We keep losing jobs in towers and hospitals because we have nothing to feed the fire pumps and smoke fans while the building burns. I need a straight feeder section of fire-resistant busway: three phases and a full neutral at 1250 A, 690 V, 50 Hz, plus earth. It has to meet IEC 61439-6, withstand 50 kA for 1 s (105 kA peak), with 30 kA on neutral and earth, and keep working for 180 minutes at 950 °C, lying flat or standing in a riser. Surroundings reach 40 °C, and the outside may get no more than 30 K hotter than that. IP54 once jointed.

It must fit our existing joint pack. That takes five blades, 5 thick at a pitch of 16 mm, in the order earth, N, L3, L2, L1. The live ones are 120 high. Facing tips stay 40 apart. Beyond L1 the pack has a thicker leaf that needs a 15 mm slot with an earthed wall behind it. Nobody may be able to joint a section with the phases reversed, and a damaged one must come out without moving its neighbours. The joint covers take M6 bolts, 120 apart across the run and 40 along it, the first pair 135 from the joint's middle. Contractors hang the run every 2 m. The shaft openings leave us 160 wide by 185 high, and a section can't weigh more than 95 kg, or the site hoists won't take it.

We'll build 6,000 sections a year, and I want each to cost us under 900 dollars. We're a normal switchgear and busbar firm: sheet metal, presses, roll lines, machining, welding, plating, painting and moulding, with the usual suppliers for castings, extrusions, ceramics, plastics and insulation.

## Design

**What the fire and the fault ask for**

The section must carry 1250 A without heating the shaft, hold together at 105 kA peak, and then keep its phases apart at 950 °C after everything organic has gone. The peak pushes the outer phase away with an estimated 46 kN per metre, or 0.38 MPa on a bar 120 high. In a riser the four live bars also hang as dead weight: 595 mm² × 1960 mm × 4 is 42 kg, about 410 N.

**Choosing the layout**

1. **Length: 2 m from joint to joint, 1960 over the tips.** This construction weighs about 40 kg a metre. A 3 m length would be 120 kg, over the hoist limit. At 2 m each joint also falls at the same place between hangers.

2. **Bars face to face, not spaced in air.** Spaced at the pack's pitch of 16, the bars would still see an estimated 40 kN/m, and one 5 thick reaches 40 × 160² / 12 / 500, about 170 MPa, on a span of only 160 mm, so an air-spaced section would need about a dozen fireproof supports. It would also be a chimney in a riser. A solid stack supports every bar along the housing and passes its heat straight to the housing.

3. **Fire resistance inside, not a fireboard casing.** Board of 25 mm all round would make this housing 192 x 215, against 160 x 185 allowed, and would trap the running heat. The insulation itself must survive.

**Conductors that outlast the fire**

4. **Copper ETP, 120 x 5, one bar from tip to tip.** Aluminium is cheaper but melts at 660 °C. With rounded edges the section is 595 mm², or 2.1 A/mm². Warm resistance is about 75 microohms, so three phases lose 3 × 1250² × 75 µΩ = 350 W.

5. **Earth bar 120 x 2.5, bare, against the front side plate.** Eight M6 studs near mid-length bond it, 3.75 kA each at 30 kA. Each of its tips lies on a front guard plate, and the two make a fifth blade of 5.

6. **Mica wrap, 1.25 thick.** Polyester film would melt out and leave the stack loose. Glass-backed mica tape in silicone resin, hot-pressed, puts 2.5 between phases. Rigid mica packers of 1 mm separate the live stack from the earth bar and the rear web. Near the ends the wrap drops to 1.0, which leaves 0.5 for silicone between neighbours.

**Clamping a stack whose width varies**

7. **Two channels back to back, tied by two hat-shaped covers.** A closed tube would have to be wider than the thickest stack, so most stacks would be loose in it. Here the stack sets the room, nominally 34.5. A fixture presses the side plates on with 20 kN, and the M8 bolts are tightened wherever they stand in the covers' 12 mm slots. The rear web is rolled with a crown of 0.4 and pressed flat, so it stays a spring.

8. **Side plates of 3 mm, 40 bolts.** At a pitch of 200 and with two rows to a web, each bolt takes 46 × 0.2 / 2 = 4.6 kN across. A settled 19 kN of preload at a friction of 0.3 holds 5.7 kN, and the teeth under head and nut add to that. Bolt heads lie in the covers' troughs, inside the 165 height.

9. **Folded frames in the channel ends.** They back the webs at the mouth, where the housing stops, and carry the guard plates.

**Keeping the bars in place once the seals have burnt**

10. **Alumina bar stops at mid-length.** Each edge of the live bars has a scallop 8 deep. A stop lies across all four and sits on a steel cleat welded in the cover. The bars slip about 1.5 mm before they rest on it; about 9 mm would put L1's crank on a guard plate. The scallops leave 518 mm², 2.4 A/mm².

11. **Alumina spacers at each fan-out.** They hook into notches in the earth bar and are shut in by the covers, so they don't depend on the silicone.

**Meeting the joint pack the right way round**

12. **Tips at a pitch of 16, with slots of 11 and a last slot of 15.** A reversed section set in line butts with its earth blade on the pack's thick leaf. Moved 5 sideways it could enter the pack, but then its lips miss the joint covers. All slots are open above and below, so no pin or hook stops a section from leaving. Bevels lead the tips in.

**Spending the 900 dollars**

13. The copper weighs 47 kg and would take roughly half the money at about 10 dollars a kilogram. The steel therefore comes from coil on fast tools, and both side plates share one profile.

**How the pieces are made**

- Side plates of galvanised S350GD, covers of galvanised DX51D: roll-formed, so each keeps one section along its length.
- End blocks and guard plates: S355, progressive die with the bends in the tool; the blocks are then drilled and tapped.
- Trough ends, cleats and nameplate: blanked from sheet.
- Bars: cut from tinned bar, bevelled, and cranked except for L3, which runs straight. The live bars are scalloped, the earth bar drilled and notched.
- Wraps: wound on the bars, impregnated and pressed.
- Stops and spacers: pressed and fired alumina, drawn so that they leave a die in one direction.
- Packers and aluminium-silicate edge felt: die-cut.
- Seals: fire-stop silicone, placed wet.
- Bought: serrated M8 bolts and nuts, M6 clinch studs with conical washers and dome nuts, M5 button screws.

**Order of assembly**

1. Wrap the live bars; press the studs into the earth bar.
2. Weld trough ends and cleat into each cover, paint it, then stick in stop and felt.
3. Lay the rear side plate down; add packers, L1, L2, L3, N, packers and earth bar, with silicone across the ends of each layer.
4. Hook in the spacers. Add the front side plate, earth washers and nuts.
5. Gun the seams, fit the covers, and leave their bolts loose.
6. Screw guard plates to end blocks, set them in from the side into wet silicone, and fit the end bolts.
7. Press with 20 kN and tighten from the middle outward. Add the nameplate.

**Check against the brief**

- Size: met, 142 x 165.
- Mass: met by estimate; 47 kg of copper, 32 of steel and 6 of insulation and the rest make 85 kg, against 95.
- Joint pack and covers: met; blades of 5 at 16, slots of 11 and 15, tips 40 apart, M6 holes 120 across, 40 along and 135 from the joint.
- No reversed phases: not met yet, since only the covers stop a reversed section that is moved 5 sideways, and they go on after the pack is clamped. The guard plates need a key that stops it short of the pack; its shape has to be worked out, with the way out left free, and tested with the pack and the joint covers.
- Removal alone: met by the open slots, with the joint covers off and both packs slackened.
- Hung every 2 m: to be tested in a jointed run. The covers' lips give the hangers a hold along the housing.
- 1250 A, 30 K outside: to be tested. 350 W over 1.4 m² at 11 W/m²K gives 23 K. Uneven phases add nothing to that: with L1 and L2 full and L3 off, the neutral carries 1250 A, which is again three bars and 350 W. Only third harmonics can load all four bars fully; 470 W then gives 30.5 K, just over the limit, so a full neutral at 1250 A isn't met for such a load. At 1200 A it would be 432 W and 28 K. This stays open: the buyer has yet to say whether 1200 A will do there; if not, the housing needs more surface, for which 160 x 185 leaves some room.
- 690 V under IEC 61439-6: to be tested. The smallest clearance between bare tips is 11, against 8 for an 8 kV impulse.
- 50 kA for 1 s: to be tested. Between the scallops the density is 97 A/mm², which heats copper by about 60 K.
- 30 kA in neutral and earth: to be tested. The earth bar's notches leave 270 mm², 111 A/mm².
- 105 kA peak: to be tested, and the main risk, as a burst housing could kill. The rear web reaches an estimated 210 MPa. DX51D has no guaranteed yield, so both side plates are of galvanised S350GD, which guarantees 350; it springs back more in the roll line.
- 180 minutes at 950 °C, flat or in a riser: to be tested. It rests on the mica; paint and felt only slow the heat.
- IP54: to be tested, jointed.
- Under 900 dollars: not costed; the pieces have to be priced at the yearly volume before release. Coil steel, the shared channel profile, the folded end blocks and the half-thickness earth bar serve it.
- 6,000 a year: not shown. That is 24,000 mica wraps, so the time and the machines for winding and pressing them have to be worked out.

Accepted trade-offs: the scallops and notches cost copper section, and a section that has been through a fire is replaced whole.

**Key still to be worked out**

The model that follows doesn't have the key yet. It holds up release, as a housing live from L1 could kill.

design.py (build123d, millimetres) builds the pieces and their assembly, and ends with product, the parts list, where each made piece names the folder of its shop programs. Its other words: bodies: what moves as one, the first standing still; joins: how the copies of a body hold; joints: a tree, each at 0 in the pose drawn; order: each copy with the way it comes from, and how far; show: about six seconds of the product at work; part_of: the larger machine; in_place: wound, tied or threaded where it sits; carries: the load of its use; yearly: how many are made in a year; spec: the ratings, loads, sizes and flows of such a product; drives: what moves each axis; tools: tool points with their payload.

FILE: design.py
"""Fire-resistant sandwich busway: a straight feeder section of 2 m, 1250 A, three phases, neutral and earth."""

from math import copysign, radians, tan

from build123d import *


# Section
LENGTH = 1960  # over the tips; the joint pack makes it 2000
WIDTH = 142
HEIGHT = 165
HOUSING_LENGTH = 1770
SHEET = 2.5
BEND_RADIUS = 2
AXIS_Z = HEIGHT / 2

# Conductors of drawn bar to EN 13601; the tips mate with the maker's joint pack: blades 120 x 5 at a pitch of 16, with slots of 11 between them
BAR_HEIGHT = 120  # centred in the housing
BAR_THICKNESS = 5
EARTH_THICKNESS = 2.5
EARTH_EDGE_RADIUS = 0.8
TIP_PITCH = 16
TIP_BARE = 52
TIP_BEVEL = (1, 3)  # deep and long, off each flat of a live tip, leads into the joint pack
GUIDE_BEVEL = (1.5, 4)  # inside the earth tip and the rear guard plate, which meet the pack first
CRANK_X = 893
CRANK_RADIUS = 8  # inside
CRANK_ANGLE = {"L1": 30, "L2": 18, "N": 18, "PE": 30}  # L3 runs straight

# Against reversed phases the two outer slots differ, so a reversed section set in line butts on the joint pack's thick leaf.
# Moved 5 sideways it can still enter the pack and make the housing live from L1; only its lips then miss the joint covers. The key that stops it is still to be worked out.
# Every slot is open upward and downward: a section or a slackened pack is drawn straight out of the run.
EARTH_SLOT = TIP_PITCH - BAR_THICKNESS  # between earth tip and N
REAR_SLOT = 15  # between L1 and the rear guard plate

# Insulation: glass-backed mica tape, sealed with silicone resin and hot-pressed to within 0.05 over the bar. It has no film that would melt out of the stack
WRAP = 1.25  # thirteen layers of mica
END_WRAP = 1  # ten layers from the end seals outward, which leaves 0.5 for silicone between neighbours

# The stack, from the front: earth bar, packer, N, L3, L2, L1, packer. It is hard throughout, and its own width sets that of the room
PHASES = ("N", "L3", "L2", "L1")
STACK_PITCH = BAR_THICKNESS + 2 * WRAP
PACKER = 1
ROOM_WIDTH = EARTH_THICKNESS + len(PHASES) * STACK_PITCH + 2 * PACKER
EARTH_Y = (EARTH_THICKNESS - ROOM_WIDTH) / 2
STACK_Y = EARTH_THICKNESS / 2  # middle of the four live bars
BAR_Y = {name: STACK_Y + (k - 1.5) * STACK_PITCH for k, name in enumerate(PHASES)}
PACKER_YS = [STACK_Y + way * (len(PHASES) * STACK_PITCH + PACKER) / 2 for way in (-1, 1)]
CRANK = {name: (k - PHASES.index("L3")) * (TIP_PITCH - STACK_PITCH) for k, name in enumerate(PHASES)}
EARTH_TIP_Y = BAR_Y["N"] + CRANK["N"] - EARTH_SLOT - (BAR_THICKNESS + EARTH_THICKNESS) / 2
CRANK["PE"] = EARTH_TIP_Y - EARTH_Y

# Covers and side plates
TROUGH_WIDTH = 105  # outside; the side plates' flanges are flush with it
TROUGH_DEPTH = 16
LIP_RETURN = 13
SIDE_SHEET = 3  # of the side plates, whose webs bear a short circuit
SIDE_BEND_RADIUS = 3
WEB_CROWN = 0.4  # the rear web is rolled so far toward the stack; pressed flat, as drawn, it is the spring that keeps the stack clamped
WEB_CROWN_Z = 20  # of the two creases that make the crown
WEB_WIDTH = ROOM_WIDTH + 2 * SIDE_SHEET  # over both side plates
ROOM_HEIGHT = HEIGHT - 2 * (TROUGH_DEPTH + SHEET)
TROUGH_END_PLAY = 0.8  # between the trough's walls, filled by the weld
TROUGH_END_WIDTH = TROUGH_WIDTH - 2 * SHEET - TROUGH_END_PLAY

# Housing bolts. A fixture closes the side plates on the stack with 20 kN, and the bolts are tightened wherever they then stand in the covers' slots.
# The teeth under head and nut lock them there. Coated, slot and hole may be 2.2 out of line across, or 1.2 along.
M8 = 8
BOLT_PITCH = 200
BOLT_MIDDLE_PITCH = 130
BOLTS_A_HALF_ROW = 5
BOLT_Y = 32.5
BOLT_HOLE = 9  # in flanges and end blocks, ISO 273 medium
BOLT_SLOT = (12, 10)  # in the covers, across and along; the bolt's flange hides it
BOLT_XS = sorted(way * (BOLT_MIDDLE_PITCH / 2 + k * BOLT_PITCH) for way in (-1, 1) for k in range(BOLTS_A_HALF_ROW))
END_BOLT_X = BOLT_XS[-1]

# Holes in the lips for the joint covers' bolts: M6, ISO 273 medium
LIP_HOLE = 6.6
LIP_HOLE_PITCH = 40
LIP_HOLE_Y = 60
LIP_HOLE_XS = sorted(way * (END_BOLT_X - k * LIP_HOLE_PITCH) for way in (-1, 1) for k in range(2))

# Guard plates. The front one and the earth tip on it make one blade of 5, on the pitch, which the joint pack's sprung bolt clamps
GUARD_GAP = 0.5  # to the housing's end, filled by the guard seal
GUARD_X = HOUSING_LENGTH / 2 + GUARD_GAP
GUARD_LENGTH = LENGTH / 2 - GUARD_X
FRONT_GUARD_REACH = SHEET + EARTH_THICKNESS / 2 - EARTH_TIP_Y
REAR_GUARD_REACH = BAR_Y["L1"] + CRANK["L1"] + BAR_THICKNESS / 2 + REAR_SLOT + SHEET
GUARD_CORNER = 2
GUARD_BEND_RADIUS = 2
GUARD_ROOT_Y = 19  # where the short leg ends
GUARD_SCREW_Y = 25.5
GUARD_SCREW_ZS = (-45, 0, 45)
GUARD_SCREW_HOLE = 5.5

# End blocks. Their ribs stand on the web before and behind the end seal, and keep the mouth from spreading in a short circuit
BLOCK_STRIP = 4  # also the inside radius of its bends
BLOCK_LENGTH = 2 * (GUARD_X - END_BOLT_X)
BLOCK_DEPTH = 22
BLOCK_PLAY = 0.5  # between the side plate's flanges; the end bolts spring them onto the feet, but they are drawn straight
BLOCK_HEIGHT = ROOM_HEIGHT - 2 * SIDE_SHEET - BLOCK_PLAY
BLOCK_SEAM = 0.5  # where the strip's ends meet under a nut, which clamps both, so that the ribs are whole
BLOCK_HEEL = 3  # cut off the feet to clear the side plate's bends
BLOCK_HEEL_ZS = (49, 52)  # between which the ribs narrow to the feet
BLOCK_BOLT_Y = BOLT_Y - WEB_WIDTH / 2
BLOCK_SCREW_Y = GUARD_SCREW_Y - WEB_WIDTH / 2
SEAT_Z = BLOCK_HEIGHT / 2 - BLOCK_STRIP

# Earth bond about mid-length, from where the bar is free to grow both ways: self-clinching studs M6,
# conical washers DIN 6796 and dome nuts DIN 1587, tightened to 5 N m (4 kN)
M6 = 6
M6_PITCH = 1
EARTH_STUDS = 8
EARTH_STUD_PITCH = 60
EARTH_STUD_XS = [(k - (EARTH_STUDS - 1) / 2) * EARTH_STUD_PITCH for k in range(EARTH_STUDS)]
EARTH_STUD_Z = 44  # above the axis
EARTH_STUD_LENGTH = 12
EARTH_STUD_HOLE = 7  # in the web, ISO 273 coarse
EARTH_WASHER_BORE = 6.4
EARTH_WASHER_OUTSIDE = 14
EARTH_WASHER_THICKNESS = 1.5
EARTH_WASHER_FREE = 2
EARTH_WASHER_FITTED = EARTH_WASHER_FREE - 0.25
EARTH_NUT_FLATS = 10
EARTH_NUT_HEXAGON = 4.8
EARTH_NUT_HEIGHT = 12
EARTH_NUT_DOME = 9.5
EARTH_NUT_THREAD = 7.2

# Lining, packers, seals and spacers
EDGE_LINING = (ROOM_HEIGHT - BAR_HEIGHT) / 2
EDGE_LINING_WIDTH = 33
END_SEAL_DEPTH = 30  # inside the housing
CLAMPED_LENGTH = HOUSING_LENGTH - 2 * END_SEAL_DEPTH
PACKER_LENGTH = CLAMPED_LENGTH / 2  # two lengths butt on each face, as a cutting die takes 1250 at most
SEAM_SEAL_LEG = 3
GUARD_SEAL_Y = FRONT_GUARD_REACH - SHEET - GUARD_BEND_RADIUS  # the bed reaches out to the front guard's bend
SPACER_LENGTH = 18
SPACER_HEIGHT = 3.8
SPACER_CORNER = 1
SPACER_BED = 0.5  # silicone between the spacer and all that lies round it
SPACER_X = (CLAMPED_LENGTH + SPACER_LENGTH) / 2  # at the end seal's inner end
SPACER_LUG = 2.5  # thickness of the lug that hooks into the earth bar
EARTH_NOTCH = 12  # across the half-round notch for that lug

# Fixed point at mid-length, from where the bars are free to grow both ways. An alumina stop lies in a shallow scallop across each edge of the
# live bars, and sits on a cleat inside the cover. In a burning riser the pair carries all 410 N of copper.
SCALLOP_RADIUS = 25  # gentle enough for the tape to follow
SCALLOP_DEPTH = 8  # leaves 520 mm2
SCALLOP_CHAMFER = 1
SCALLOP_Z = BAR_HEIGHT / 2 - SCALLOP_DEPTH + SCALLOP_RADIUS
STOP_PLAY = 0.75  # to the wrap, so that closing the cover puts no load on the stop
STOP_LENGTH = 36
STOP_WIDTH = 28  # between the packers
STOP_CORNER = 0.5
CLEAT_LENGTH = 16
CLEAT_WIDTH = 20
CLEAT_THICKNESS = 4
CLEAT_CORNER = 2
CLEAT_PLAY = 0.5  # in the stop's groove
EDGE_LINING_LENGTH = (CLAMPED_LENGTH - STOP_LENGTH) / 2

# Nameplate on the rear web
NAMEPLATE_LENGTH = 90
NAMEPLATE_HEIGHT = 50
NAMEPLATE_THICKNESS = 0.5
NAMEPLATE_CORNER = 3

# Serrated flange bolts M8 to the sizes of ISO 4162, and serrated flange nut DIN 6923 M8
M8_PITCH = 1.25
M8_FLANGE_EDGE = 1.2
M8_FLANGE_SLOPE = 25
BOLT_LENGTH = 16
END_BOLT_LENGTH = 20  # also through an end block's foot
BOLT_SHANK = 3
BOLT_FLATS = 10
BOLT_HEAD = 8.5
BOLT_FLANGE = 17
NUT_FLATS = 13
NUT_HEIGHT = 8
NUT_FLANGE = 17.9

# Button head screw ISO 7380 M5 x 8 for the guard plates
M5 = 5
M5_PITCH = 0.8
SCREW_LENGTH = 8
SCREW_HEAD = 9.5
SCREW_HEAD_HEIGHT = 2.75
SCREW_RIM = 0.4
SCREW_CROWN = 3.8
SCREW_KEY = 3
SCREW_KEY_DEPTH = 2

UP = (Align.CENTER, Align.CENTER, Align.MIN)


def folded_section(corners, radius=BEND_RADIUS, sheet=SHEET):
    """The section of a folded sheet whose middle line runs through the corners."""
    with BuildSketch() as section:
        with BuildLine():
            FilletPolyline(*corners, radius=radius + sheet / 2)
        trace(line_width=sheet)
    return section.sketch


def make_cover():
    """Hat section whose lips are turned back. The origin is the middle of the face that lies on the side plates."""
    wall, edge = (TROUGH_WIDTH - SHEET) / 2, (WIDTH - SHEET) / 2
    floor, lip, tip = SHEET / 2, TROUGH_DEPTH + SHEET / 2, TROUGH_DEPTH + SHEET - LIP_RETURN
    half = [(wall, floor), (wall, lip), (edge, lip), (edge, tip)]
    section = folded_section([(-y, z) for y, z in reversed(half)] + half)
    with BuildPart() as cover:
        extrude(Plane.YZ * section, amount=HOUSING_LENGTH / 2, both=True)
        with BuildSketch():
            with Locations([(x, y) for x in BOLT_XS for y in (-BOLT_Y, BOLT_Y)]):
                SlotOverall(*BOLT_SLOT, rotation=90)
        extrude(amount=SHEET, mode=Mode.SUBTRACT)
        with Locations([(x, y) for x in LIP_HOLE_XS for y in (-LIP_HOLE_Y, LIP_HOLE_Y)]):
            Hole(LIP_HOLE / 2)
    return cover.part


def make_trough_end():
    """Wall that closes a cover's trough level with the lips, so that no water runs along it into the joint."""
    with BuildPart() as wall:
        with BuildSketch():
            RectangleRounded(TROUGH_END_WIDTH, TROUGH_DEPTH, BEND_RADIUS)
        extrude(amount=SHEET)
    return wall.part


def make_stop_cleat():
    """Welded inside a cover at mid-length"""
    with BuildPart() as cleat:
        with BuildSketch():
            RectangleRounded(CLEAT_LENGTH, CLEAT_WIDTH, CLEAT_CORNER)
        extrude(amount=CLEAT_THICKNESS)
    return cleat.part


def make_rear_side_plate():
    """Channel, open toward +y. The origin is the middle of the housing."""
    web, edge, flange = (WEB_WIDTH - SIDE_SHEET) / 2, TROUGH_WIDTH / 2, (ROOM_HEIGHT - SIDE_SHEET) / 2
    section = folded_section([(edge, -flange), (web, -flange), (web, flange), (edge, flange)], SIDE_BEND_RADIUS, SIDE_SHEET)
    with BuildPart() as plate:
        extrude(Plane.YZ * section, amount=HOUSING_LENGTH / 2, both=True)
        with Locations([(x, BOLT_Y) for x in BOLT_XS]):
            Hole(BOLT_HOLE / 2)
    return plate.part


def make_front_side_plate():
    """The same channel, with holes for the earth studs."""
    channel = make_rear_side_plate()
    with BuildPart() as plate:
        add(channel)
        with Locations(Plane.XZ):
            with Locations([(x, EARTH_STUD_Z) for x in EARTH_STUD_XS]):
                Hole(EARTH_STUD_HOLE / 2)
    return plate.part


def make_end_block():
    """A frame folded from strip: its ribs stand on the web, its feet lie under the end nuts, and the guard plate is screwed to its +x rib. The origin is on the web, behind the bolts."""
    start, stop = BLOCK_HEEL_ZS
    with BuildPart() as block:
        with BuildSketch(Plane.ZX):
            RectangleRounded(BLOCK_HEIGHT, BLOCK_LENGTH, 2 * BLOCK_STRIP)
            offset(amount=-BLOCK_STRIP, mode=Mode.SUBTRACT)
            Rectangle(BLOCK_HEIGHT, BLOCK_SEAM, align=(Align.MIN, Align.CENTER), mode=Mode.SUBTRACT)
        extrude(amount=BLOCK_DEPTH)
        with BuildSketch(Plane.YZ):
            Polygon((0, start), (BLOCK_HEEL, stop), (BLOCK_HEEL, BLOCK_HEIGHT), (0, BLOCK_HEIGHT), align=None)
            mirror(about=Plane.XZ)
        extrude(amount=BLOCK_LENGTH, both=True, mode=Mode.SUBTRACT)
        with Locations(Plane.YZ.offset(BLOCK_LENGTH / 2)):
            with Locations([(BLOCK_SCREW_Y, z) for z in GUARD_SCREW_ZS]):
                Hole(M5 / 2, BLOCK_STRIP)
        with Locations((0, BLOCK_BOLT_Y)):
            Hole(BOLT_HOLE / 2)
    return block.part


def tip_bevel(bevel, end, face, side):
    """The wedge that comes off a tip at x = end, seen from above; its flat lies at y = face and looks toward side."""
    deep, long = bevel
    return (end - copysign(long, end), face), (end, face - side * deep), (end, face)


def guard_plate(reach):
    """An angle: the short leg is screwed to an end block, the long leg flanks the tips at y = reach. The origin is on the housing's axis, in the face that lies on the block."""
    section = folded_section([(SHEET / 2, GUARD_ROOT_Y), (SHEET / 2, reach - SHEET / 2), (GUARD_LENGTH, reach - SHEET / 2)], GUARD_BEND_RADIUS)
    with BuildPart() as guard:
        extrude(section, amount=HEIGHT / 2, both=True)
        fillet(guard.edges().filter_by(Axis.Y).group_by(Axis.X)[-1], GUARD_CORNER)
        fillet(guard.edges().filter_by(Axis.X).group_by(Axis.Y)[0], GUARD_CORNER)
        with Locations(Plane.YZ.offset(SHEET)):
            with Locations([(GUARD_SCREW_Y, z) for z in GUARD_SCREW_ZS]):
                Hole(GUARD_SCREW_HOLE / 2, SHEET)
    return guard.part


def make_front_guard_plate():
    return guard_plate(FRONT_GUARD_REACH)


def make_rear_guard_plate():
    """Its inner face is a wall of the last slot, so it is bevelled."""
    angle = guard_plate(REAR_GUARD_REACH)
    with BuildPart() as guard:
        add(angle)
        with BuildSketch():
            Polygon(*tip_bevel(GUIDE_BEVEL, GUARD_LENGTH, REAR_GUARD_REACH - SHEET, -1), align=None)
        extrude(amount=HEIGHT / 2, both=True, mode=Mode.SUBTRACT)
    return guard.part


def bar_path(name, length):
    """The middle line of a conductor: straight through the housing, cranked out to its tip at both ends."""
    end, crank = length / 2, CRANK[name]
    with BuildLine() as path:
        if crank:
            knee = CRANK_X + abs(crank) / tan(radians(CRANK_ANGLE[name]))
            radius = CRANK_RADIUS + (EARTH_THICKNESS if name == "PE" else BAR_THICKNESS) / 2
            FilletPolyline((-end, crank), (-knee, crank), (-CRANK_X, 0), (CRANK_X, 0), (knee, crank), (end, crank), radius=radius)
        else:
            Line((-end, 0), (end, 0))
    return path.wire()


def scallops(wrap=0):
    """What both scallops and their chamfers take off a live bar, or off a bar with a wrap of that thickness."""
    face, wall, bevel = BAR_THICKNESS / 2 + wrap, SCALLOP_Z - SCALLOP_RADIUS + wrap, SCALLOP_CHAMFER + wrap / 2
    with BuildPart() as room:
        with BuildSketch(Plane.YZ):
            Polygon((-face, SCALLOP_Z), (-face, wall - bevel), (bevel - face, wall), (face - bevel, wall), (face, wall - bevel), (face, SCALLOP_Z), align=None)
        revolve(axis=Axis((0, 0, SCALLOP_Z), (0, 1, 0)))
        mirror(about=Plane.XY)
    return room.part


def live_bar(name):
    """Unpunched copper bar with fully rounded edges, scalloped at mid-length for the bar stops."""
    path, seats = bar_path(name, LENGTH), scallops()
    with BuildPart() as bar:
        with BuildSketch(Plane.YZ.offset(-LENGTH / 2)):
            with Locations((CRANK[name], 0)):
                SlotOverall(BAR_HEIGHT, BAR_THICKNESS, rotation=90)
        sweep(path=path)
        with BuildSketch():
            for end in (-LENGTH / 2, LENGTH / 2):
                for side in (-1, 1):
                    Polygon(*tip_bevel(TIP_BEVEL, end, CRANK[name] + side * BAR_THICKNESS / 2, side), align=None)
        extrude(amount=BAR_HEIGHT / 2, both=True, mode=Mode.SUBTRACT)
        add(seats, mode=Mode.SUBTRACT)
    return bar.part


def mica_wrap(name):
    """Mica tape, wound on a bar through the scallops and over both cranks. Its resin seals it, and shuts it on the copper at both ends; the tips stay bare."""
    length = LENGTH - 2 * TIP_BARE
    path, bare_seats, wrapped_seats = bar_path(name, length), scallops(), scallops(WRAP)
    with BuildPart() as wrap:
        with BuildSketch(Plane.YZ):
            SlotOverall(BAR_HEIGHT + WRAP, BAR_THICKNESS + WRAP, rotation=90)
        extrude(amount=SCALLOP_RADIUS, both=True)
        add(bare_seats, mode=Mode.INTERSECT)
        with BuildSketch(Plane.YZ.offset(-length / 2)):
            with Locations((CRANK[name], 0)):
                SlotOverall(BAR_HEIGHT + 2 * END_WRAP, BAR_THICKNESS + 2 * END_WRAP, rotation=90)
                SlotOverall(BAR_HEIGHT, BAR_THICKNESS, rotation=90, mode=Mode.SUBTRACT)
        sweep(path=path)
        with BuildSketch(Plane.YZ):
            SlotOverall(BAR_HEIGHT + 2 * WRAP, STACK_PITCH, rotation=90)
            SlotOverall(BAR_HEIGHT + END_WRAP, BAR_THICKNESS + END_WRAP, rotation=90, mode=Mode.SUBTRACT)
        extrude(amount=CLAMPED_LENGTH / 2, both=True)
        add(wrapped_seats, mode=Mode.SUBTRACT)
    return wrap.part


def make_bar_l1():
    return live_bar("L1")


def make_bar_l2():
    return live_bar("L2")


def make_bar_l3():
    return live_bar("L3")


def make_bar_n():
    return live_bar("N")


def make_mica_wrap_l1():
    return mica_wrap("L1")


def make_mica_wrap_l2():
    return mica_wrap("L2")


def make_mica_wrap_l3():
    return mica_wrap("L3")


def make_mica_wrap_n():
    return mica_wrap("N")


def make_earth_bar():
    """Bare bar of half a phase's section, bolted to the front side plate by a row of studs, and notched for the spacers' lugs"""
    path = bar_path("PE", LENGTH)
    with BuildPart() as bar:
        with BuildSketch(Plane.YZ.offset(-LENGTH / 2)):
            with Locations((CRANK["PE"], 0)):
                RectangleRounded(EARTH_THICKNESS, BAR_HEIGHT, EARTH_EDGE_RADIUS)
        sweep(path=path)
        with BuildSketch():
            for end in (-LENGTH / 2, LENGTH / 2):
                Polygon(*tip_bevel(GUIDE_BEVEL, end, CRANK["PE"] + EARTH_THICKNESS / 2, 1), align=None)
        extrude(amount=BAR_HEIGHT / 2, both=True, mode=Mode.SUBTRACT)
        with Locations(Plane.XZ):
            with Locations([(x, EARTH_STUD_Z) for x in EARTH_STUD_XS]):
                Hole(M6 / 2)
            with GridLocations(2 * SPACER_X, BAR_HEIGHT, 2, 2):
                Hole(EARTH_NOTCH / 2)
    return bar.part


def make_side_packer():
    """Rigid mica board on each flat of the live stack, which passes the clamp, the fault force and the heat"""
    with BuildPart() as packer:
        with BuildSketch():
            Rectangle(PACKER_LENGTH, BAR_HEIGHT)
        extrude(amount=PACKER / 2, both=True)
    return packer.part


def make_edge_lining():
    """Plain strip of aluminium-silicate felt, stuck inside a cover; the wrapped bars' round edges bed into it"""
    with BuildPart() as lining:
        with BuildSketch():
            Rectangle(EDGE_LINING_LENGTH, EDGE_LINING_WIDTH)
        extrude(amount=EDGE_LINING)
    return lining.part


def make_bar_stop():
    """Alumina key across the four live bars; the groove in its back takes the cleat. The origin is the middle of the live stack"""
    with BuildPart() as stop:
        with BuildSketch(Plane.XZ) as section:
            with Locations((0, SCALLOP_Z)):
                Circle(SCALLOP_RADIUS - WRAP - STOP_PLAY)
            Rectangle(STOP_LENGTH, ROOM_HEIGHT, mode=Mode.INTERSECT)
            with Locations((0, ROOM_HEIGHT / 2)):
                RectangleRounded(CLEAT_LENGTH + 2 * CLEAT_PLAY, 2 * (CLEAT_THICKNESS + CLEAT_PLAY), STOP_CORNER, mode=Mode.SUBTRACT)
            fillet(section.vertices().group_by(Axis.Y)[-1], STOP_CORNER)
        extrude(amount=STOP_WIDTH / 2, both=True)
    return stop.part


def make_phase_spacer():
    """Alumina comb whose teeth keep the bars apart before they fan out. Its lug lies in a notch of the earth bar and the cover shuts it in,
    so it stays once a fire has taken the end seal. It is open behind L1, which a short circuit throws against packer and web only.
    The origin is on the housing's axis"""
    front, rear, back = SPACER_BED - ROOM_WIDTH / 2, BAR_Y["L1"] + BAR_THICKNESS / 2, ROOM_HEIGHT / 2 - SPACER_BED
    groove, centre, lug = BAR_THICKNESS / 2 + END_WRAP + SPACER_BED, (BAR_HEIGHT - BAR_THICKNESS) / 2, EARTH_NOTCH / 2 - SPACER_BED
    with BuildPart() as spacer:
        with BuildSketch(Plane.XY.offset(back)):
            with Locations((0, (front + rear) / 2)):
                RectangleRounded(SPACER_LENGTH, rear - front, SPACER_CORNER)
        extrude(amount=-SPACER_HEIGHT)
        with BuildSketch(Plane.YZ):
            with Locations([(y, centre) for y in BAR_Y.values()]):
                Circle(groove)
            with Locations((BAR_Y["L1"], centre)):
                Rectangle(groove, 2 * groove, align=(Align.MIN, Align.CENTER))
            with Locations((BAR_Y["N"], BAR_HEIGHT / 2 + SPACER_BED)):
                Rectangle(STACK_PITCH, groove, align=(Align.MAX, Align.MAX))
        extrude(amount=SPACER_LENGTH / 2, both=True, mode=Mode.SUBTRACT)
        with BuildSketch(Plane.XZ.offset(-front)):
            with Locations((0, BAR_HEIGHT / 2)):
                Circle(lug)
                Rectangle(2 * lug, lug, align=(Align.CENTER, Align.MIN))
            Rectangle(SPACER_LENGTH, BAR_HEIGHT + 2 * SPACER_BED, mode=Mode.INTERSECT)
        extrude(amount=-SPACER_LUG)
    return spacer.part


def spacer_places():
    """Over and under the stack, from an end seal's origin."""
    return [Pos(SPACER_LENGTH / 2, 0, 0) * Rot(Y=turn) for turn in (0, 180)]


def make_seam_seal():
    """Bead of fire-stop silicone in the groove between a side plate's bend and a cover"""
    bend = SIDE_BEND_RADIUS + SIDE_SHEET
    with BuildPart() as seal:
        with BuildSketch(Plane.YZ):
            Rectangle(SEAM_SEAL_LEG, SEAM_SEAL_LEG, align=(Align.MIN, Align.MAX))
            with Locations((bend, -bend)):
                Circle(bend, mode=Mode.SUBTRACT)
        extrude(amount=HOUSING_LENGTH / 2, both=True)
    return seal.part


def make_end_seal():
    """Plug of fire-stop silicone in the housing's mouth, which shuts round each wrapped bar by itself, and ends flush with the guards' short legs.
    The origin is in the middle of its inner end"""
    spacer = make_phase_spacer()
    with BuildPart() as seal:
        with BuildSketch(Plane.YZ):
            Rectangle(ROOM_WIDTH, ROOM_HEIGHT)
            with Locations([(y, 0) for y in BAR_Y.values()]):
                SlotOverall(BAR_HEIGHT + 2 * END_WRAP, BAR_THICKNESS + 2 * END_WRAP, rotation=90, mode=Mode.SUBTRACT)
            with Locations((EARTH_Y, 0)):
                RectangleRounded(EARTH_THICKNESS, BAR_HEIGHT, EARTH_EDGE_RADIUS, mode=Mode.SUBTRACT)
        extrude(amount=END_SEAL_DEPTH + GUARD_GAP + SHEET)
        with BuildSketch(Plane.XZ.offset(-EARTH_Y)):
            with Locations([(SPACER_LENGTH / 2, way * BAR_HEIGHT / 2) for way in (-1, 1)]):
                Circle(EARTH_NOTCH / 2)
            Rectangle(2 * END_SEAL_DEPTH, ROOM_HEIGHT, mode=Mode.INTERSECT)
        extrude(amount=EARTH_THICKNESS / 2, both=True)
        with Locations(spacer_places()):
            add(spacer, mode=Mode.SUBTRACT)
    return seal.part


def make_guard_seal():
    """Fire-stop silicone in which a guard plate's short leg is bedded on the housing's end, over its whole height.
    At the front it also shuts the seam between earth bar and web. The origin is the guard plate's"""
    mouth, edge = ROOM_WIDTH / 2, GUARD_SEAL_Y
    with BuildPart() as seal:
        with BuildSketch():
            Polygon((-GUARD_GAP, mouth), (SHEET, mouth), (SHEET, GUARD_ROOT_Y), (0, GUARD_ROOT_Y), (0, edge), (-GUARD_GAP, edge), align=None)
        extrude(amount=HEIGHT / 2, both=True)
        with Locations((0, WEB_WIDTH / 2)):
            Box(BLOCK_LENGTH, BLOCK_DEPTH, BLOCK_HEIGHT, align=(Align.MAX, Align.MIN, Align.CENTER), mode=Mode.SUBTRACT)
    return seal.part


def make_nameplate():
    """Self-adhesive rating plate"""
    with BuildPart() as plate:
        with BuildSketch():
            RectangleRounded(NAMEPLATE_LENGTH, NAMEPLATE_HEIGHT, NAMEPLATE_CORNER)
        extrude(amount=NAMEPLATE_THICKNESS)
    return plate.part


def flanged_hexagon(flats, height, flange):
    """The head of a flange bolt, or the body of its nut, standing on z = 0."""
    crown = 0.95 * flats / 2
    with BuildPart() as head:
        with BuildSketch():
            RegularPolygon(flats / 2, 6, major_radius=False)
        extrude(amount=height)
        Cone(crown + height / tan(radians(30)), crown, height, align=UP, mode=Mode.INTERSECT)
        Cylinder(flange / 2, M8_FLANGE_EDGE, align=UP)
        with Locations((0, 0, M8_FLANGE_EDGE)):
            Cone(flange / 2, crown, (flange / 2 - crown) * tan(radians(M8_FLANGE_SLOPE)), align=UP)
    return head.part


def flange_bolt(length):
    head = flanged_hexagon(BOLT_FLATS, BOLT_HEAD, BOLT_FLANGE)  # without the teeth under the flange
    with BuildPart() as bolt:
        add(head)
        with BuildSketch():
            Circle(M8 / 2)
        extrude(amount=-length)
        chamfer(bolt.edges().sort_by(Axis.Z)[0], 0.7 * M8_PITCH)
    return bolt.part


def make_housing_bolt():
    return flange_bolt(BOLT_LENGTH)


def make_end_bolt():
    return flange_bolt(END_BOLT_LENGTH)


def make_housing_nut():
    body = flanged_hexagon(NUT_FLATS, NUT_HEIGHT, NUT_FLANGE)  # without the teeth under the flange
    with BuildPart() as nut:
        add(body)
        Hole(M8 / 2)
    return nut.part


def make_earth_nut():
    dome = EARTH_NUT_DOME / 2
    with BuildPart() as nut:
        Cylinder(dome, EARTH_NUT_HEIGHT - dome, align=UP)
        with Locations((0, 0, EARTH_NUT_HEIGHT - dome)):
            Sphere(dome)
        with BuildSketch():
            RegularPolygon(EARTH_NUT_FLATS / 2, 6, major_radius=False)
        extrude(amount=EARTH_NUT_HEXAGON)
        Cylinder(M6 / 2, EARTH_NUT_THREAD, align=UP, mode=Mode.SUBTRACT)
    return nut.part


def make_earth_washer():
    """Conical spring washer, pressed half flat."""
    bore, rim = EARTH_WASHER_BORE / 2, EARTH_WASHER_OUTSIDE / 2
    with BuildPart() as washer:
        with BuildSketch(Plane.XZ):
            Polygon((rim, 0), (rim, EARTH_WASHER_THICKNESS), (bore, EARTH_WASHER_FITTED), (bore, EARTH_WASHER_FITTED - EARTH_WASHER_THICKNESS), align=None)
        revolve(axis=Axis.Z)
    return washer.part


def make_earth_stud():
    """Without its ribbed head, which is pressed flush into the bar"""
    with BuildPart() as stud:
        Cylinder(M6 / 2, EARTH_STUD_LENGTH, align=UP)
        chamfer(stud.edges().sort_by(Axis.Z)[-1], 0.6 * M6_PITCH)
    return stud.part


def make_guard_screw():
    with BuildPart() as screw:
        with BuildSketch(Plane.XZ):
            with BuildLine():
                side = Polyline((SCREW_CROWN / 2, SCREW_HEAD_HEIGHT), (0, SCREW_HEAD_HEIGHT), (0, -SCREW_LENGTH), (M5 / 2, -SCREW_LENGTH),
                                (M5 / 2, 0), (SCREW_HEAD / 2, 0), (SCREW_HEAD / 2, SCREW_RIM))
                RadiusArc(side @ 0, side @ 1, M5)
            make_face()
        revolve(axis=Axis.Z)
        chamfer(screw.edges().sort_by(Axis.Z)[0], 0.7 * M5_PITCH)
        with BuildSketch(Plane.XY.offset(SCREW_HEAD_HEIGHT)):
            RegularPolygon(SCREW_KEY / 2, 6, major_radius=False)
        extrude(amount=-SCREW_KEY_DEPTH, mode=Mode.SUBTRACT)
    return screw.part

if __name__ == "__main__":
    # What repeats at the front, the bottom or the left end is the first copy turned over about the section's middle.
    middle = Pos(0, 0, AXIS_Z)
    about_x, about_y, about_z = middle * Rot(X=180), middle * Rot(Y=180), middle * Rot(Z=180)
    rear, front = (middle, about_y), (about_x, about_z)  # each: right end, left end
    top_and_bottom = both_ends = rear
    under_cover = Pos(0, 0, ROOM_HEIGHT / 2) * Rot(Y=180)
    in_mouth = Pos(CLAMPED_LENGTH / 2, 0, 0)
    upright, forward = Rot(X=-90), Rot(X=90)
    in_trough = Pos(HOUSING_LENGTH / 2 - SHEET, 0, (HEIGHT - TROUGH_DEPTH) / 2) * Plane.YZ.location
    bolt_spots = [(x, y) for x in BOLT_XS for y in (-BOLT_Y, BOLT_Y)]
    nut_seat = {x: SEAT_Z if abs(x) == END_BOLT_X else ROOM_HEIGHT / 2 - SIDE_SHEET for x in BOLT_XS}

    cover, trough_end, end_block = make_cover(), make_trough_end(), make_end_block()
    front_guard, rear_guard, cleat, bar_stop = make_front_guard_plate(), make_rear_guard_plate(), make_stop_cleat(), make_bar_stop()
    packer, edge_lining, spacer = make_side_packer(), make_edge_lining(), make_phase_spacer()
    seam_seal, end_seal, guard_seal = make_seam_seal(), make_end_seal(), make_guard_seal()
    bolt, end_bolt, nut, screw = make_housing_bolt(), make_end_bolt(), make_housing_nut(), make_guard_screw()
    earth_stud, earth_washer, earth_nut = make_earth_stud(), make_earth_washer(), make_earth_nut()

    assembly = Compound(children=[
        middle * make_rear_side_plate(),  # Rear side plate-1
        about_z * make_front_side_plate(),  # Front side plate-1
        *[at * Pos(0, 0, ROOM_HEIGHT / 2) * cover for at in top_and_bottom],  # Cover
        *[at * in_trough * trough_end for at in (middle, about_z, about_y, about_x)],  # Trough end
        *[at * Pos(END_BOLT_X, WEB_WIDTH / 2, 0) * end_block for at in rear + front],  # End block
        *[at * Pos(GUARD_X, 0, 0) * rear_guard for at in rear],  # Rear guard plate
        *[at * Pos(GUARD_X, 0, 0) * front_guard for at in front],  # Front guard plate
        *[at * under_cover * cleat for at in top_and_bottom],  # Stop cleat
        *[at * Pos(0, STACK_Y, 0) * bar_stop for at in top_and_bottom],  # Bar stop
        middle * Pos(0, BAR_Y["L1"], 0) * make_bar_l1(),  # Bar L1-1
        middle * Pos(0, BAR_Y["L2"], 0) * make_bar_l2(),  # Bar L2-1
        middle * Pos(0, BAR_Y["L3"], 0) * make_bar_l3(),  # Bar L3-1
        middle * Pos(0, BAR_Y["N"], 0) * make_bar_n(),  # Bar N-1
        middle * Pos(0, EARTH_Y, 0) * make_earth_bar(),  # Earth bar-1
        *[middle * Pos(x, EARTH_Y + EARTH_THICKNESS / 2, EARTH_STUD_Z) * forward * earth_stud for x in EARTH_STUD_XS],  # Earth stud
        *[middle * Pos(x, -WEB_WIDTH / 2, EARTH_STUD_Z) * forward * earth_washer for x in EARTH_STUD_XS],  # Earth washer
        *[middle * Pos(x, -WEB_WIDTH / 2 - EARTH_WASHER_FITTED, EARTH_STUD_Z) * forward * earth_nut for x in EARTH_STUD_XS],  # Earth nut
        middle * Pos(0, BAR_Y["L1"], 0) * make_mica_wrap_l1(),  # Mica wrap L1-1
        middle * Pos(0, BAR_Y["L2"], 0) * make_mica_wrap_l2(),  # Mica wrap L2-1
        middle * Pos(0, BAR_Y["L3"], 0) * make_mica_wrap_l3(),  # Mica wrap L3-1
        middle * Pos(0, BAR_Y["N"], 0) * make_mica_wrap_n(),  # Mica wrap N-1
        *[middle * Pos(way * PACKER_LENGTH / 2, y, 0) * upright * packer for y in PACKER_YS for way in (-1, 1)],  # Side packer
        *[at * under_cover * Pos(way * (STOP_LENGTH + EDGE_LINING_LENGTH) / 2, 0, 0) * edge_lining for at in top_and_bottom for way in (-1, 1)],  # Edge lining
        *[at * in_mouth * place * spacer for at in both_ends for place in spacer_places()],  # Phase spacer
        *[at * Pos(0, ROOM_WIDTH / 2, ROOM_HEIGHT / 2) * seam_seal for at in (middle, about_z, about_y, about_x)],  # Seam seal
        *[at * in_mouth * end_seal for at in both_ends],  # End seal
        *[at * Pos(GUARD_X, 0, 0) * guard_seal for at in rear + front],  # Guard seal
        middle * Pos(0, WEB_WIDTH / 2, 0) * upright * make_nameplate(),  # Nameplate-1
        *[at * Pos(x, y, ROOM_HEIGHT / 2 + SHEET) * bolt for at in top_and_bottom for x, y in bolt_spots if abs(x) < END_BOLT_X],  # Housing bolt
        *[at * Pos(x, y, ROOM_HEIGHT / 2 + SHEET) * end_bolt for at in top_and_bottom for x, y in bolt_spots if abs(x) == END_BOLT_X],  # End bolt
        *[at * Pos(x, y, nut_seat[x]) * Rot(X=180) * nut for at in top_and_bottom for x, y in bolt_spots],  # Housing nut
        *[at * Pos(GUARD_X + SHEET, GUARD_SCREW_Y, z) * Rot(Y=90) * screw for at in rear + front for z in GUARD_SCREW_ZS],  # Guard screw
    ])


def copies(piece, count, batch=0):
    """The names of one batch of copies of a piece."""
    return [f"{piece}-{batch * count + k + 1}" for k in range(count)]


def cover_group(name, batch, way):
    """A cover with its trough ends and cleat, welded and then coated as one; then its bar stop and lining are stuck on."""
    inside = (*copies("Stop cleat", 1, batch), *copies("Bar stop", 1, batch), *copies("Edge lining", 2, batch))
    return {"group": f"{name} cover", "steps": [{"put": copies("Cover", 1, batch)},
                                                {"put": copies("Trough end", 2, batch), "from": [0, 0, way], "travel": 40},
                                                *[{"put": [copy], "from": [0, 0, -way], "travel": 40} for copy in inside]]}


def guard_steps(side, plates, batch, outward):
    """Each guard plate is screwed to its end block on the bench. The pair goes in from the side, into a wet bead on the housing's end."""
    steps = [{"put": copies("Guard seal", 2, batch), "in_place": "poured"}]
    for end, way in enumerate((1, -1)):
        name = f"{side} guard {end + 1}"
        steps += [{"group": name, "steps": [{"put": copies("End block", 1, 2 * batch + end)},
                                            {"put": [plates[end]], "from": [way, 0, 0], "travel": 40},
                                            {"put": copies("Guard screw", len(GUARD_SCREW_ZS), 2 * batch + end), "from": [way, 0, 0], "travel": 120}]},
                  {"put": [f"@{name}"], "from": [0, outward, 0], "travel": 80}]
    return steps


def bolting_steps(bolt, nuts, batch, way):
    """Bolts go in through a cover, their nuts through the front and rear channels."""
    return [{"put": copies(bolt, len(nuts), batch), "from": [0, 0, way], "travel": 50},
            {"put": nuts[0::2], "path": [[0, 0, -25 * way], [0, -60, 0]]},
            {"put": nuts[1::2], "path": [[0, 0, -25 * way], [0, 60, 0]]}]


def cover_steps(name, batch, way):
    """Closes the top (way 1) or, turned over, the bottom (way -1) of the housing. The bolts stay loose until all are in, the end bolts too.
    Then the fixture presses on the flanges' edges and on the end blocks, and they are tightened from the middle outward."""
    outside = [0, 0, way]
    return [
        {"put": copies("Seam seal", 2, batch), "in_place": "poured"},
        {"put": [f"@{name} cover"], "from": outside, "travel": 60},
        *bolting_steps("Housing bolt", copies("Housing nut", 2 * len(BOLT_XS), batch)[2:-2], batch, way),
    ]


def end_bolt_steps(batch, way):
    nuts = copies("Housing nut", 2 * len(BOLT_XS), batch)
    return bolting_steps("End bolt", nuts[:2] + nuts[-2:], batch, way)


def bought_bolt(length, grams):
    return {"bought": f"serrated hex flange bolt M8 x {length}, small series, class 10.9, yellow zinc plated, sizes of ISO 4162", "material": "steel, class 10.9", "finish": YELLOW_ZINC,
            "grams": grams, "threads": [{"male": True, "d": M8, "pitch": M8_PITCH, "from": [0, 0, -BOLT_SHANK], "to": [0, 0, -length]}]}


# Circuit: 690 V, 1250 A, 50 Hz from the joint pack at one end through L1, L2, L3 and N to the pack at the other.
# The earth bar is bolted to the front side plate, 3.75 kA a stud in a fault, and each joint pack clamps its tip to the front guard.
# Covers, rear side plate, end blocks and guards are bonded by their bolts and screws, on masked faces.
# The breaker upstream clears a fault. Its first peak throws L1 outward with 46 kN a metre, which bar and web bear together, at 110 and 210 MPa at most.
# That is 4.6 kN across each housing bolt; at 42 N m (23 kN, 19 once settled) the bare, phosphated flanges hold 5.7 and the teeth 3.8 more.
# Lengthwise the bars are held by the clamp, and in a fire by the bar stops. The section has no fuse, wire, drive or door.
FIRE_PAINT = "#d0d5d1 paint"
YELLOW_ZINC = "#b9813f zinc"
SIDE_PLATES = ("Rear side plate-1", "Front side plate-1")
GUARDS = (*copies("Rear guard plate", 2), *copies("Front guard plate", 2))
TROUGH_ENDS = (("Trough end-1", "Trough end-4"), ("Trough end-2", "Trough end-3"))  # right end, left end

product = {
    "name": "Fire-resistant busway section",
    "yearly": 6000,
    "part_of": "busway run",
    "pieces": {
        "Rear side plate": {"folder": "rear_side_plate", "material": "galvanised steel S350GD", "finish": FIRE_PAINT},
        "Front side plate": {"folder": "front_side_plate", "material": "galvanised steel S350GD", "finish": FIRE_PAINT},
        "Cover": {"folder": "cover", "material": "galvanised steel DX51D", "finish": FIRE_PAINT},
        "Trough end": {"folder": "trough_end", "material": "steel DC01", "finish": FIRE_PAINT},
        "Stop cleat": {"folder": "stop_cleat", "material": "mild steel S235", "finish": FIRE_PAINT},
        "End block": {"folder": "end_block", "material": "structural steel S355", "finish": FIRE_PAINT,
                      "threads": [{"male": False, "d": M5, "pitch": M5_PITCH, "from": [BLOCK_LENGTH / 2, BLOCK_SCREW_Y, z],
                                   "to": [BLOCK_LENGTH / 2 - BLOCK_STRIP, BLOCK_SCREW_Y, z]} for z in GUARD_SCREW_ZS]},
        "Rear guard plate": {"folder": "rear_guard_plate", "material": "structural steel S355", "finish": "tin"},
        "Front guard plate": {"folder": "front_guard_plate", "material": "structural steel S355", "finish": "tin"},
        # The bars are longer than the plating bath, so they are cut from bar that comes tinned; cut ends and bevels are bare
        **{f"Bar {name}": {"folder": f"bar_{name.lower()}", "material": "copper ETP", "finish": "tin"} for name in PHASES},
        "Earth bar": {"folder": "earth_bar", "material": "copper ETP", "finish": "tin"},
        **{f"Mica wrap {name}": {"folder": f"mica_wrap_{name.lower()}", "material": "insulation winding", "finish": "#8e8e8a plastic"} for name in PHASES},  # glass-backed synthetic mica tape and its resin as one
        "Side packer": {"folder": "side_packer", "material": "mica sheet", "finish": "#a39b86 plastic"},
        "Edge lining": {"folder": "edge_lining", "material": "felt", "finish": "white felt"},  # aluminium-silicate fibre, 1050 C
        "Bar stop": {"folder": "bar_stop", "material": "ceramic Al2O3", "finish": "white ceramic"},
        "Phase spacer": {"folder": "phase_spacer", "material": "ceramic Al2O3", "finish": "white ceramic"},
        "Seam seal": {"folder": "seam_seal", "material": "silicone", "finish": "grey rubber"},  # a fire-stop grade, gunned in, and still wet when the cover goes on
        "End seal": {"folder": "end_seal", "material": "silicone", "finish": "grey rubber"},  # a soft, neutral-cure fire-stop grade
        "Guard seal": {"folder": "guard_seal", "material": "silicone", "finish": "grey rubber"},  # a fire-stop grade
        "Nameplate": {"folder": "nameplate", "material": "aluminium 1050-H14", "finish": "aluminium"},
        "Housing bolt": bought_bolt(BOLT_LENGTH, 12.5),
        "End bolt": bought_bolt(END_BOLT_LENGTH, 14),
        "Housing nut": {"bought": "serrated flange nut M8, class 10, yellow zinc plated, DIN 6923", "material": "steel, class 10", "finish": YELLOW_ZINC, "grams": 7.9,
                        "threads": [{"male": False, "d": M8, "pitch": M8_PITCH, "from": [0, 0, 0], "to": [0, 0, NUT_HEIGHT]}]},
        "Earth stud": {"bought": f"STUD M{M6}x{EARTH_STUD_LENGTH}", "finish": "zinc steel"},
        "Earth washer": {"bought": "conical spring washer DIN 6796 M6, 6.4 x 14 x 1.5, free height 2", "material": "spring steel", "finish": "zinc steel", "grams": 1.4},
        "Earth nut": {"bought": f"DIN1587 M{M6}", "finish": "zinc steel"},  # set in thread sealant, which also shuts the hole under the washer
        "Guard screw": {"bought": f"ISO7380 M{M5}x{SCREW_LENGTH}", "finish": "zinc steel"},  # set with thread locker
    },
    "bodies": {"section": []},
    "joins": [  # the seals are glued by their own silicone, which cures in place
        *[[wall, f"Cover-{k // 2 + 1}", "weld"] for k, wall in enumerate(copies("Trough end", 4))],  # a tight TIG seam on the end face, bared of zinc first and dressed flush
        *[[f"Mica wrap {name}-1", f"Bar {name}-1", "glue"] for name in PHASES],  # the tape's own resin
        *[[stud, "Earth bar-1", "press"] for stud in copies("Earth stud", EARTH_STUDS)],  # held by its clinched head, not by interference
        *[[seal, wetted, "glue"] for k, seal in enumerate(copies("Seam seal", 4)) for wetted in (SIDE_PLATES[k % 2], f"Cover-{k // 2 + 1}")],
        *[[seal, wetted, "glue"] for seal in copies("End seal", 2)
          for wetted in (*SIDE_PLATES, *copies("Cover", 2), "Earth bar-1", *(f"Mica wrap {name}-1" for name in PHASES))],
        *[[seal, wetted, "glue"] for k, seal in enumerate(copies("Guard seal", 4)) for wetted in (GUARDS[k], SIDE_PLATES[k // 2], *copies("Cover", 2), *TROUGH_ENDS[k % 2])],
        *[[seal, "Earth bar-1", "glue"] for seal in copies("Guard seal", 2, 1)],
        *[[cleat, cover, "weld"] for cleat, cover in zip(copies("Stop cleat", 2), copies("Cover", 2))],  # a fillet of 3 along each short side, bared of zinc first; both lie in the stop's groove
        *[[stop, cover, "glue"] for stop, cover in zip(copies("Bar stop", 2), copies("Cover", 2))],  # only until the cover is on; the cleat carries the load
        *[[lining, f"Cover-{k // 2 + 1}", "glue"] for k, lining in enumerate(copies("Edge lining", 4))],  # waterproof adhesive
        ["Nameplate-1", "Rear side plate-1", "glue"],
    ],
    "joints": [],
    "drives": [],
    "order": [
        *[{"group": f"wrapped {name}", "steps": [{"put": [f"Bar {name}-1"]}, {"put": [f"Mica wrap {name}-1"], "in_place": "wound"}]} for name in PHASES],
        {"group": "studded earth bar", "steps": [{"put": ["Earth bar-1"]}, {"put": copies("Earth stud", EARTH_STUDS), "from": [0, 1, 0], "travel": 30}]},
        cover_group("top", 0, 1),
        cover_group("bottom", 1, -1),
        {"put": ["Rear side plate-1"]},
        # A band of silicone is spread across both ends of the web and of each bar before the next is laid on it; the bands run together into the end seals.
        *[{"put": [layer], "from": [0, -1, 0], "travel": 100}
          for layer in (*copies("Side packer", 2, 1), *(f"@wrapped {name}" for name in reversed(PHASES)), *copies("Side packer", 2), "@studded earth bar")],
        {"put": ["Phase spacer-1", "Phase spacer-4"], "from": [0, 0, 1], "travel": 40},
        {"put": ["Phase spacer-2", "Phase spacer-3"], "from": [0, 0, -1], "travel": 40},
        {"put": copies("End seal", 2), "in_place": "poured"},
        {"put": ["Front side plate-1"], "from": [0, -1, 0], "travel": 100},
        {"put": copies("Earth washer", EARTH_STUDS), "from": [0, -1, 0], "travel": 60},
        {"put": copies("Earth nut", EARTH_STUDS), "from": [0, -1, 0], "travel": 60},
        *cover_steps("top", 0, 1),
        *cover_steps("bottom", 1, -1),
        *guard_steps("rear", copies("Rear guard plate", 2), 0, 1),
        *guard_steps("front", copies("Front guard plate", 2), 1, -1),
        *end_bolt_steps(0, 1),
        *end_bolt_steps(1, -1),
        {"put": ["Nameplate-1"], "from": [0, 1, 0], "travel": 60},
    ],
    "show": [],  # nothing on a feeder section moves
    "carries": [{"on": ["Cover-1"], "newtons": 600}],
    "spec": {
        "size": [LENGTH, WIDTH, HEIGHT],
        "grams": 80000,  # an estimate: 40 kg a metre for five copper bars in steel
        "volts": 690, "amps": 1250, "hz": 50, "ka": 50, "bil_kv": 8, "watts_lost": 350, "cooling": "AN", "ip": 54,
        "fire_celsius": 950, "fire_minutes": 180,  # circuit integrity, which rests on the mica; coat and felt only slow the heat
        "mates": [*[[f"Bar {name}-1", f"bar {BAR_HEIGHT}x{BAR_THICKNESS}"] for name in PHASES],  # into the maker's own joint pack, not a standard face
                  ["Earth bar-1", f"bar {BAR_HEIGHT}x{EARTH_THICKNESS}"]],
        "loads": [{"on": f"{side} guard plate-1", "newtons": 250, "way": [0, way, 0], "at": [LENGTH / 2, y, AXIS_Z]}  # a hand on a guard's tip, from either side
                  for side, y in (("Rear", REAR_GUARD_REACH), ("Front", -FRONT_GUARD_REACH)) for way in (-1, 1)],
        "swap": {"pull": [0, 0, -1], "grip": "Cover-2", "live": False, "tools": True},  # with the joint covers off and both packs slackened
    },
}
